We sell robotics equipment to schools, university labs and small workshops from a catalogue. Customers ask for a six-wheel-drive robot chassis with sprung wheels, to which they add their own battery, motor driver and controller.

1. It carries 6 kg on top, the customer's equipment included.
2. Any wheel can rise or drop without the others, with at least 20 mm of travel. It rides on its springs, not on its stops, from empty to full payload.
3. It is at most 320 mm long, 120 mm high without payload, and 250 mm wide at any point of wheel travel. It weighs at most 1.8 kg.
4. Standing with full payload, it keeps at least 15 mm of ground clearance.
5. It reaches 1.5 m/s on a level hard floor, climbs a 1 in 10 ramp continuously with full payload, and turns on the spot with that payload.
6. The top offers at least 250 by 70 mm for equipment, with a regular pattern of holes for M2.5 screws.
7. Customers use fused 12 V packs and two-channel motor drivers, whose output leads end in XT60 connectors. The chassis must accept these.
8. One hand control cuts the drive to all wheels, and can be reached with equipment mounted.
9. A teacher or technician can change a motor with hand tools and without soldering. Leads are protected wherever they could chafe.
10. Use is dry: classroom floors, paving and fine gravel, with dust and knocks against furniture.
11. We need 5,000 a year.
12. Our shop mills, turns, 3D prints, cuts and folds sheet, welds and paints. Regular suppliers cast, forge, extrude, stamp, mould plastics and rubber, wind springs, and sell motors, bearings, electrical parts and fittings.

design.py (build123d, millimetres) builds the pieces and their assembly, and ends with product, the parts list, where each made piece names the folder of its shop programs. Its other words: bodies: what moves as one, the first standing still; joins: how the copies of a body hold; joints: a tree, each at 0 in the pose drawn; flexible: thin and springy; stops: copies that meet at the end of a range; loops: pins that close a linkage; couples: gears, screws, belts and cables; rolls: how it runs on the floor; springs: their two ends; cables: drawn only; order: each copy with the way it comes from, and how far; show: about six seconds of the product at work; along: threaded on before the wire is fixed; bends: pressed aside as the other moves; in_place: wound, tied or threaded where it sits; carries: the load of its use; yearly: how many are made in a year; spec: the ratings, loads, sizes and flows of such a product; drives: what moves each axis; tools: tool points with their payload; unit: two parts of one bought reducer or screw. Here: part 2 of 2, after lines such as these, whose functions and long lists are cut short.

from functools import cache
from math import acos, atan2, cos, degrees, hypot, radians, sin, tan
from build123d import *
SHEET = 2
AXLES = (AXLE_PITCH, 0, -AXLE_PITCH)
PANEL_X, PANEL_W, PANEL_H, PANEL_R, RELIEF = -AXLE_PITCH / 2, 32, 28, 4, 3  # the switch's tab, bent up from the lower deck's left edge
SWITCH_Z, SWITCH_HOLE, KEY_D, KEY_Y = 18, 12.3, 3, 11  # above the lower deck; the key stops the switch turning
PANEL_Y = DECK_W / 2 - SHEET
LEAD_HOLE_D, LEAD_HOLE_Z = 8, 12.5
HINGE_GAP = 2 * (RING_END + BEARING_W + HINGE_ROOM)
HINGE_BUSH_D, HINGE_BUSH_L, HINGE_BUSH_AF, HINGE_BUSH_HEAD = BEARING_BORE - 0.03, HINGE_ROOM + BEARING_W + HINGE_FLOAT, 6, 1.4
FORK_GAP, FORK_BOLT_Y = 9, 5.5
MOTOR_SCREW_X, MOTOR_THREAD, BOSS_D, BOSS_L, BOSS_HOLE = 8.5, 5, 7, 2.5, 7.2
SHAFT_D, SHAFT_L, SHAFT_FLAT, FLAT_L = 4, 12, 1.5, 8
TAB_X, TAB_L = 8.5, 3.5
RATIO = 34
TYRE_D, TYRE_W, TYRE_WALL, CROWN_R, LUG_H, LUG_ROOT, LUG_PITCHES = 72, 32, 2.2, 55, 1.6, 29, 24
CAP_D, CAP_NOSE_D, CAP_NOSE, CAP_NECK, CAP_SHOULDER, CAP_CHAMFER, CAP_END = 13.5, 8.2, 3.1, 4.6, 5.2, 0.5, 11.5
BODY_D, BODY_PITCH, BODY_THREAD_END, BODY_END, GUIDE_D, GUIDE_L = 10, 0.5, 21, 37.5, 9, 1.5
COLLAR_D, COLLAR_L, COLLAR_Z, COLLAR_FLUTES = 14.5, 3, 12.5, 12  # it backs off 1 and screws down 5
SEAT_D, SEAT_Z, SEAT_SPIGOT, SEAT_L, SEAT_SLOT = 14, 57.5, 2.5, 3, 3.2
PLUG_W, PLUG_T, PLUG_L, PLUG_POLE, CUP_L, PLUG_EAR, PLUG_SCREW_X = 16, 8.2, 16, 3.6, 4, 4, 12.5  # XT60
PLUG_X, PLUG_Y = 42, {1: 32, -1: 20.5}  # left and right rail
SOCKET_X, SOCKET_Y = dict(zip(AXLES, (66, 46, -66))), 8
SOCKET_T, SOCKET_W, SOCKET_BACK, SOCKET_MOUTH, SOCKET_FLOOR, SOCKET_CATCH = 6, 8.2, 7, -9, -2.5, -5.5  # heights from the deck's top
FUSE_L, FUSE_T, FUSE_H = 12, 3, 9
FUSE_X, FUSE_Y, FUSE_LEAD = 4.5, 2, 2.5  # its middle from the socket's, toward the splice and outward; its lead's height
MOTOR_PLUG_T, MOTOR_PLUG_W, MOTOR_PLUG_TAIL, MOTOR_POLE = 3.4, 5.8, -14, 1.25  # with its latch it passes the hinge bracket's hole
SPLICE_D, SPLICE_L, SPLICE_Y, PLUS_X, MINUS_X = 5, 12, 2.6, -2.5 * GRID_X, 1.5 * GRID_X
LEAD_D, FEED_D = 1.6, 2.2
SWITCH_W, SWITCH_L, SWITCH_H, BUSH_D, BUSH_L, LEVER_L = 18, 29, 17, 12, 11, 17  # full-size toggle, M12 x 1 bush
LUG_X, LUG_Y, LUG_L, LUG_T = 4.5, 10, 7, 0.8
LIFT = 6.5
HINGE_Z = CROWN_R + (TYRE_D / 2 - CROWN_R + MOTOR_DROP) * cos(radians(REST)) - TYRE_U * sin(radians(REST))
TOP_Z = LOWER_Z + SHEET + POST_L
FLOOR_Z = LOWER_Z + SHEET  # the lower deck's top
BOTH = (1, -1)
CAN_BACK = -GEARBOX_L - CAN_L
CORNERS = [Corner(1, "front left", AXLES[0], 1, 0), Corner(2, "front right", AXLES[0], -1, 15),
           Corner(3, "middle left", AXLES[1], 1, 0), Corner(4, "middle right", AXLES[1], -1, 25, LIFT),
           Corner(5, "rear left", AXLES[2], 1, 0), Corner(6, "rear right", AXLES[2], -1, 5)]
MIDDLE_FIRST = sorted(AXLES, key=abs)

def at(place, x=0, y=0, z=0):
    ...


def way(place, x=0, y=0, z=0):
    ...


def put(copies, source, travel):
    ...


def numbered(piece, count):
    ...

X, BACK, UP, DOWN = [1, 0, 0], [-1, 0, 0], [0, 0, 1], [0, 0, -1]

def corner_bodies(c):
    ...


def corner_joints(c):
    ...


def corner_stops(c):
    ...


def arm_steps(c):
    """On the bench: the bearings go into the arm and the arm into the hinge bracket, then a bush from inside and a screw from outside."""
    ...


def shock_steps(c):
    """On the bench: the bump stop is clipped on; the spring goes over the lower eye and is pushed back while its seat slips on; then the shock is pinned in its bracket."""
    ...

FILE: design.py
def pin_steps(c, place, screw, nut):
    return [put(c.copy(screw), way(place, x=c.head_way), 20), put([c.pair("Shock nut")[nut]], way(place, x=-c.head_way), 8)]


def axle_steps(x):
    """The hinged pair of arms goes under the deck, and the pair of shocks comes down on it."""
    k, pair = AXLES.index(x) + 1, [c for c in CORNERS if c.x == x]
    return [{"group": f"axle {k}", "steps": [{"put": [f"Hinge bracket-{k}"]}, *(step for c in pair for step in arm_steps(c))]}, put([f"@axle {k}"], DOWN, 20),
            put([f"Bracket bolt-{c.number}" for c in pair], UP, 12), put([f"Bracket nut-{c.number}" for c in pair], DOWN, 30),
            {"group": f"shocks {k}", "steps": [{"put": [f"Shock bracket-{k}"]}, *(step for c in pair for step in shock_steps(c))]}, put([f"@shocks {k}"], UP, 55),
            *(step for c in pair for step in pin_steps(c, c.eye, "Lower shock screw", 1))]


def motor_steps(c):
    """A gearmotor comes up between the cheeks with its leads and plug on, and leaves the same way."""
    outward = way(c.motor, z=1)
    return [{"put": c.copy("Gearbox", "Motor can", "Rotor", "Output shaft"), "path": [way(c.motor, z=-SHAFT_L - 0.5), way(c.arm, z=-25)]},
            put(c.pair("Motor screw"), outward, 14), put(c.copy("Coupling"), outward, 12), put(c.copy("Set screw"), way(c.shaft, y=-1), 6)]


def wheel_steps(c):
    outward = way(c.motor, z=1)
    return [{"group": f"{c.name} wheel", "steps": [{"put": c.copy("Rim")}, put(c.copy("Tyre foam"), outward, 30), put(c.copy("Tyre"), outward, 36)]},
            put([f"@{c.name} wheel"], outward, 25), put(c.copy("Wheel screw"), outward, 22)]


def cable(d, colour, points, body="frame"):
    """A lead through points (x, y, z) or (x, y, z, heading); the first lies on body, the others on the frame."""
    path = [Vector(*p[:3]) for p in points]
    ways = [Vector(*p[3]) if p[3:] else (path[k] - path[k - 1]).normalized() + (path[k + 1] - path[k]).normalized() for k, p in enumerate(points)]
    return {"d": d, "finish": f"{colour} plastic", "through": [["frame" if k else body, list(p), list(w.normalized())] for k, (p, w) in enumerate(zip(path, ways))]}


def over_deck(points, side=1):
    """Points whose height is given above the lower deck, mirrored for the right side."""
    return [(x, side * y, FLOOR_Z + h, *heading) for x, y, h, *heading in points]


def motor_lead(c, red):
    """From a motor tab, past the hinge and through the grommet, to the motor's plug."""
    q, s, pole = c.lead_way, c.side, 1 if red else -1
    tab, end = at(c.unit, x=pole * TAB_X, z=CAN_BACK - TAB_L), at(c.socket, y=pole * MOTOR_POLE, z=MOTOR_PLUG_TAIL)
    inside = (c.x - q * 4, s * 4, HINGE_Z + 3) if red else (c.x + q * 8, s * 3.5, HINGE_Z + 2)
    hole = (c.x + q * (HINGE_GAP + SHEET) / 2, s * (1.2 + pole * 0.2), HINGE_Z + LEAD_HOLE_Z + pole * 0.9, (q, 0, 0))
    dip = (end[0] - q * 6, end[1] - s, end[2] - 5.5, (q, 0.2 * s, 0))
    return cable(LEAD_D, "red" if red else "black", [(*tab, way(c.motor, z=-1)), inside, hole, dip, (*end, UP)], f"{c.name} arm")


def branch(c, red):
    """From a motor's socket to its rail's splice; the red lead starts at the fuse on the socket."""
    x, plus, minus, half, middle = SOCKET_X[c.x], PLUS_X, MINUS_X, SPLICE_L / 2, SPLICE_D / 2
    if c.x > 0:
        path = ([(46, 14, 12), (34, 13, 12), (18, 8.5, 12), (0, 5.5, 8.5), (plus + half, SPLICE_Y, middle + 1, BACK)] if red else
                [(x - 9, 6, 20), (45, 4.5, 18), (35, 4, 6.5), (minus + half, SPLICE_Y + 1, middle + 0.9, BACK)])
    elif c.x == 0:
        path = ([(18, 8.5, 9), (0, 5.5, 6), (plus + half, SPLICE_Y, middle - 1, BACK)] if red else
                [(x - 5.5, 6.5, 12.5, BACK), (34, 6.5, 7, (-0.4, -0.15, -1)), (minus + half, SPLICE_Y + 1, middle - 0.9, BACK)])
    else:
        path = ([(-48.3, 6.9, 6), (plus - half, SPLICE_Y + 1.2, middle, X)] if red else
                [(x + 10, 5, 22), (-38, 3, 19), (-20, 2, 11), (0, 2, 4.5), (minus - half, SPLICE_Y, middle, X)])
    start = ((x + c.fuse_way * (FUSE_X + FUSE_L / 2), SOCKET_Y + FUSE_Y, SOCKET_BACK + FUSE_LEAD, (c.fuse_way, 0, 0)) if red else
             (x, SOCKET_Y - MOTOR_POLE, SOCKET_BACK, UP))
    return cable(LEAD_D, "red" if red else "black", over_deck([start, *path], c.side))


def feeds(side):
    """A rail's three heavy leads: plug to switch, switch to the plus splice, plug to the minus splice. The left rail has the switch's lower pole."""
    y, cup, end = PLUG_Y[side], PLUG_L + CUP_L - SHEET, side * (SPLICE_Y - 1)
    lug_x, lug_y, lug_h = LUG_Y + LUG_T / 2, PANEL_Y - SWITCH_H - LUG_L + 2.5, SWITCH_Z - side * LUG_X
    over, under, turn, down = {1: ([(31, 29, 26), (14, 20, 14)], (-3, 15, 5), [(-71, 9, 11), (-60, 0, 7)], [(43, 16, 27), (39, 5, 17)]),
                               -1: ([(31, 18, 26), (14, 14, 17)], (-1, 11, 10.5), [(-71, 10, 17), (-53, 0, 8)], [(45, 12, 26), (39, 2, 15)])}[side]
    to_switch = [(PLUG_X - PLUG_POLE, y, cup, UP), *over, under, (PANEL_X + lug_x, lug_y, lug_h, BACK)]
    to_splice = [(PANEL_X - lug_x, lug_y, lug_h, BACK), *turn, (PLUS_X - SPLICE_L / 2, end, SPLICE_D / 2, X)]
    back = [(PLUG_X + PLUG_POLE, y, cup, UP), *down, (MINUS_X + SPLICE_L / 2, end, SPLICE_D / 2, BACK)]
    return [cable(FEED_D, colour, over_deck(path)) for colour, path in (("red", to_switch), ("red", to_splice), ("black", back))]


def made(folder, material, finish, *threads):
    return {"folder": folder, "material": material, "finish": finish, **({"threads": list(threads)} if threads else {})}


def bought(name, material, finish, grams, *threads):
    return {"bought": name, "material": material, "finish": finish, "grams": grams, **({"threads": list(threads)} if threads else {})}


def thread(male, d, pitch, start, end, x=0, y=0):
    return {"male": male, "d": d, "pitch": pitch, "from": [x, y, start], "to": [x, y, end]}


def over_a_bump(distance, left, right):
    arms = {f"{c.name} arm": (RIDE if c.number in (left, right) else 0) - c.lift for c in CORNERS}
    return {"move": {"roll": distance, "middle right wheel": degrees(2 * distance / TYRE_D), **arms}, "seconds": 0.8, "steady": True}


BLACK, NYLON, ANODISED = "#343537 paint", "black plastic", "black anodised"
GEARMOTOR = "25GA-370 gear motor 12 V 4 W, with 34:1 spur gearbox, 500 rpm"
BEARING = "flanged ball bearing MF95ZZ 5x9x3"
DAMPER = "model-car shock absorber, 67 between ball eyes, stroke 15, sealed, filled with 500 cSt silicone oil"
RIDE = 12

product = {
    "name": "Six-wheel-drive robot chassis with sprung swing arms",
    "yearly": 5000,
    "pieces": {
        "Top deck": made("top_deck", "aluminium 5052-H32", BLACK),
        "Lower deck": made("lower_deck", "aluminium 5052-H32", BLACK),
        "Post": made("post", "brass C360", "brass"),
        "Hinge bracket": made("hinge_bracket", "aluminium 5052-H32", BLACK),
        "Shock bracket": made("shock_bracket", "aluminium 5052-H32", BLACK, *(thread(False, 3, 0.5, 0, -SHEET, y=s * FORK_BOLT_Y) for s in BOTH)),
        "Swing arm": made("swing_arm", "aluminium 5052-H32", BLACK),
        "Hinge bush": made("hinge_bush", "brass C360", "brass", thread(False, 3, 0.5, HINGE_BUSH_L, -HINGE_BUSH_HEAD)),
        "Coupling": made("coupling", "brass C360", "brass"),
        "Rim": made("rim", "ABS", "#c81e32 paint"),
        "Tyre": made("tyre", "rubber NR", "black rubber"),
        "Tyre foam": made("tyre_foam", "foam", "grey foam"),
        "Spring": made("spring", "spring steel", "chrome"),
        "Pressed spring": made("pressed_spring", "spring steel", "chrome"),
        "Shock body": bought(DAMPER, "aluminium", ANODISED, 7, thread(True, BODY_D, BODY_PITCH, CAP_END, BODY_THREAD_END)),
        "Collar": bought(DAMPER, "aluminium", ANODISED, 0.7, thread(False, BODY_D, BODY_PITCH, 0, COLLAR_L)),
        "Shock rod": bought(DAMPER, "stainless steel", "stainless steel", 2.3),
        "Shock eye": bought(DAMPER, "PA6", NYLON, 0.4),
        "Pivot ball": bought(DAMPER, "steel", "zinc steel", 0.9),
        "Bump stop": bought("split rubber bump stop 7 x 5 for a 3 mm shock rod", "rubber NBR", "black rubber", 0.2),
        "Spring seat": bought("slotted seat, sold with the shock absorber", "PA6", NYLON, 0.5),
        "Gearbox": {"bought": GEARMOTOR, "material": "steel", "finish": "zinc steel", "grams": 36,
                    "threads": [thread(False, 3, 0.5, 0, -MOTOR_THREAD, s * MOTOR_SCREW_X) for s in BOTH]},
        "Motor can": {"bought": GEARMOTOR, "material": "steel", "finish": "zinc steel", "grams": 33},
        "Rotor": {"bought": GEARMOTOR, "material": "steel", "finish": "copper", "grams": 17},
        "Output shaft": {"bought": GEARMOTOR, "material": "steel", "finish": "steel", "grams": 4},
        "Bearing outer ring": {"bought": BEARING, "material": "bearing steel", "finish": "steel", "grams": 0.5},
        "Bearing inner ring": {"bought": BEARING, "material": "bearing steel", "finish": "steel", "grams": 0.2},
        **{name: {"bought": "ISO7045 M3x6 with locking patch"} for name in ("Lower post screw", "Upper post screw", "Motor screw")},
        "Bracket bolt": {"bought": "ISO7045 M3x10"},
        "Bracket nut": {"bought": "ISO10511 M3"},
        "Fork bolt": {"bought": "ISO7045 M3x5 with locking patch"},
        "Hinge screw": {"bought": "ISO4762 M3x6 with locking patch", "finish": "zinc steel"},
        **{name: {"bought": "ISO7045 M2.5x18"} for name in ("Upper shock screw", "Lower shock screw")},
        "Shock nut": bought("nylon-insert locknut M2.5, DIN 985 type, 3.5 high", "steel", "zinc steel", 0.3, thread(False, 2.5, 0.45, 0, 3.5)),
        "Plug screw": {"bought": "ISO7045 M2.5x6 with locking patch"},
        "Wheel screw": {"bought": "ISO7045 M4x8 with locking patch"},
        "Set screw": {"bought": "ISO4026 M3x4 with locking patch"},
        "Switch": {"bought": "toggle switch DPST 12 V 25 A", "material": "bakelite", "finish": "black plastic", "grams": 28,
                   "threads": [thread(True, BUSH_D, 1, 0, -BUSH_L)]},
        "Switch nut": {"bought": "panel nut M12x1, 14 across flats", "material": "brass", "finish": "chrome", "grams": 1.5, "threads": [thread(False, BUSH_D, 1, 0, 3)]},
        "Plug": bought("XT60 keyed two-pole panel plug with threaded ears, 30 A, 60 A peak", "PA6", NYLON, 5,
                       *(thread(False, 2.5, 0.45, 0, PLUG_EAR, s * PLUG_SCREW_X) for s in BOTH)),
        "Motor socket": bought("keyed two-pole snap-in panel socket, 2.5 mm pitch, 8 A", "PA6", NYLON, 0.9),
        "Motor plug": bought("keyed two-pole latching crimp plug, 2.5 mm pitch, 8 A", "PA6", NYLON, 0.4),
        "Motor fuse": bought("resettable fuse, holds 1.6 A, trips at 3.2 A, 30 V", "bakelite", NYLON, 0.6),
        "Splice": bought("insulated parallel crimp splice 2.5 to 4 mm2", "copper", NYLON, 0.7),
        "Grommet": bought("split grommet for an 8 mm hole in 2 mm sheet, bore 6", "rubber EPDM", "black rubber", 0.2),
        "Lead tie": {**bought("cable tie 2.5 x 100", "PA6", NYLON, 0.2), "flexible": True},
    },
    "bodies": {"frame": ["Lower deck-1"], **{name: copies for c in CORNERS for name, copies in corner_bodies(c).items()}},
    "joins": [*([*c.copy("Tyre", "Rim"), "glue"] for c in CORNERS),
              *([ring, *c.copy("Swing arm"), "press"] for c in CORNERS for ring in c.pair("Bearing outer ring")),
              *([*c.copy("Motor socket"), held, "snap"] for c in CORNERS for held in ("Lower deck-1", *c.copy("Motor plug"))),
              *([*c.copy("Motor fuse", "Motor socket"), "glue"] for c in CORNERS),
              *([f"Lead tie-{k}", held, "tie"] for k in (1, 2) for held in ("Lower deck-1", f"Splice-{2 * k - 1}", f"Splice-{2 * k}"))],
    "joints": [joint for c in CORNERS for joint in corner_joints(c)],
    "stops": [stop for c in CORNERS for stop in corner_stops(c)],
    "bends": [c.copy("Bump stop", "Shock body") for c in CORNERS],
    "loops": [{"between": [f"{c.name} rod", f"{c.name} arm"], "at": at(c.eye), "axis": X} for c in CORNERS],
    # The five spur meshes between rotor and output shaft stay inside the bought gearbox
    "couples": [{"follows": f"{c.name} rotor", "drive": f"{c.name} wheel", "ratio": -RATIO, "between": c.copy("Rotor", "Output shaft"), "unit": True}
                for c in CORNERS],
    "springs": [{"copy": c.spring, "from": [f"{c.name} shock", at(c.shock, z=COLLAR_Z + COLLAR_L)], "to": [f"{c.name} rod", at(c.rod, z=SEAT_Z)]} for c in CORNERS],
    "drives": [{"joint": f"{c.name} wheel", "by": c.copy("Motor can", "Rotor"), "rated": 0.1, "peak": 0.49, "speed": 3000, "brake": False} for c in CORNERS],
    "rolls": {"along": X, "wheels": [[f"{c.name} wheel", *c.copy("Tyre")] for c in CORNERS if not c.lift]},
    "tools": [{"on": "Top deck-1", "at": [0, 0, TOP_Z + SHEET], "payload_kg": 6}],
    "carries": [{"on": ["Top deck-1"], "newtons": 60}],
    # The buyer's fused 12 V pack and two-channel driver plug in here; the kit has no board, sensor, encoder or brake.
    # Left rail, 12 V either way round, 2 A running light, 5 A at rated torque, 21 A stalled:
    # Plug-1 plus, lower pole of Switch-1, Splice-1, red leads, fuses 1, 3, 5, motors 1, 3, 5, black leads, Splice-3, Plug-1 minus.
    # Right rail, the same: Plug-2 plus, upper pole of Switch-1, Splice-2, red leads, fuses 2, 4, 6, motors 2, 4, 6, black leads, Splice-4, Plug-2 minus.
    # The feeds are 16 AWG. Each motor has its own pair of 20 AWG leads (0.65 A light, 1.7 A rated, 7 A stalled), plug and socket, with red on its plus tab;
    # the driver reverses the right rail to go forward. It is to trip after 5 s over 6 A on a rail, which one jammed wheel (8.3 A) exceeds.
    # At half voltage a jammed wheel doesn't, but its motor's 3.5 A exceeds the 3.2 A that trip its fuse.
    # The switch is the stop: it cuts both rails. Its lever stands out from the left edge above the tyres, open from above.
    "cables": [*(lead(c, red) for c in CORNERS for lead in (motor_lead, branch) for red in (True, False)), *(feed for side in BOTH for feed in feeds(side))],
    "order": [
        {"put": ["Lower deck-1"]},
        put(numbered("Post", 8), UP, 10), put(numbered("Lower post screw", 8), DOWN, 10),
        # Switch, plugs, sockets, fuses and splices come as one loom, made on the bench
        put(numbered("Motor socket", 6), UP, 12), put(numbered("Plug", 2), UP, 10), put(numbered("Plug screw", 4), DOWN, 8),
        *(put([splice], UP, 10) for splice in numbered("Splice", 4)), {"put": numbered("Lead tie", 2), "in_place": "tied"},
        {"put": ["Switch-1"], "path": [[0, -BUSH_L - LEVER_L - 1, 0], [0, 0, 25]]}, put(["Switch nut-1"], [0, 1, 0], 30),
        put(numbered("Motor fuse", 6), UP, 10),  # after the switch, which passes over the sockets
        # The middle axle goes on first, so that the other two don't stand in the driver's way
        *(step for x in MIDDLE_FIRST for step in axle_steps(x)),
        *(step for c in CORNERS for step in motor_steps(c)),
        put(numbered("Motor plug", 6), DOWN, 10), *(put([f"Grommet-{k + 1}"], [c.lead_way, 0, 0], 6) for k, c in enumerate(CORNERS[::2])),
        put(["Top deck-1"], UP, 15), put(numbered("Upper post screw", 8), UP, 10), put(numbered("Fork bolt", 6), UP, 10),
        *(step for c in CORNERS for step in wheel_steps(c)),
    ],
    "show": [{"move": {"middle right arm": -LIFT}, "seconds": 0.5},
             over_a_bump(60, 1, 0), over_a_bump(120, 3, 2), over_a_bump(180, 5, 4), over_a_bump(240, 0, 6), over_a_bump(300, 0, 0),
             {"move": {"roll": 0, "middle right wheel": 0}, "seconds": 1.5}],
    "spec": {"size": [280, 210, 108], "grams": 1400, "volts": 12, "watts": 24},  # six motors of 4 W
}
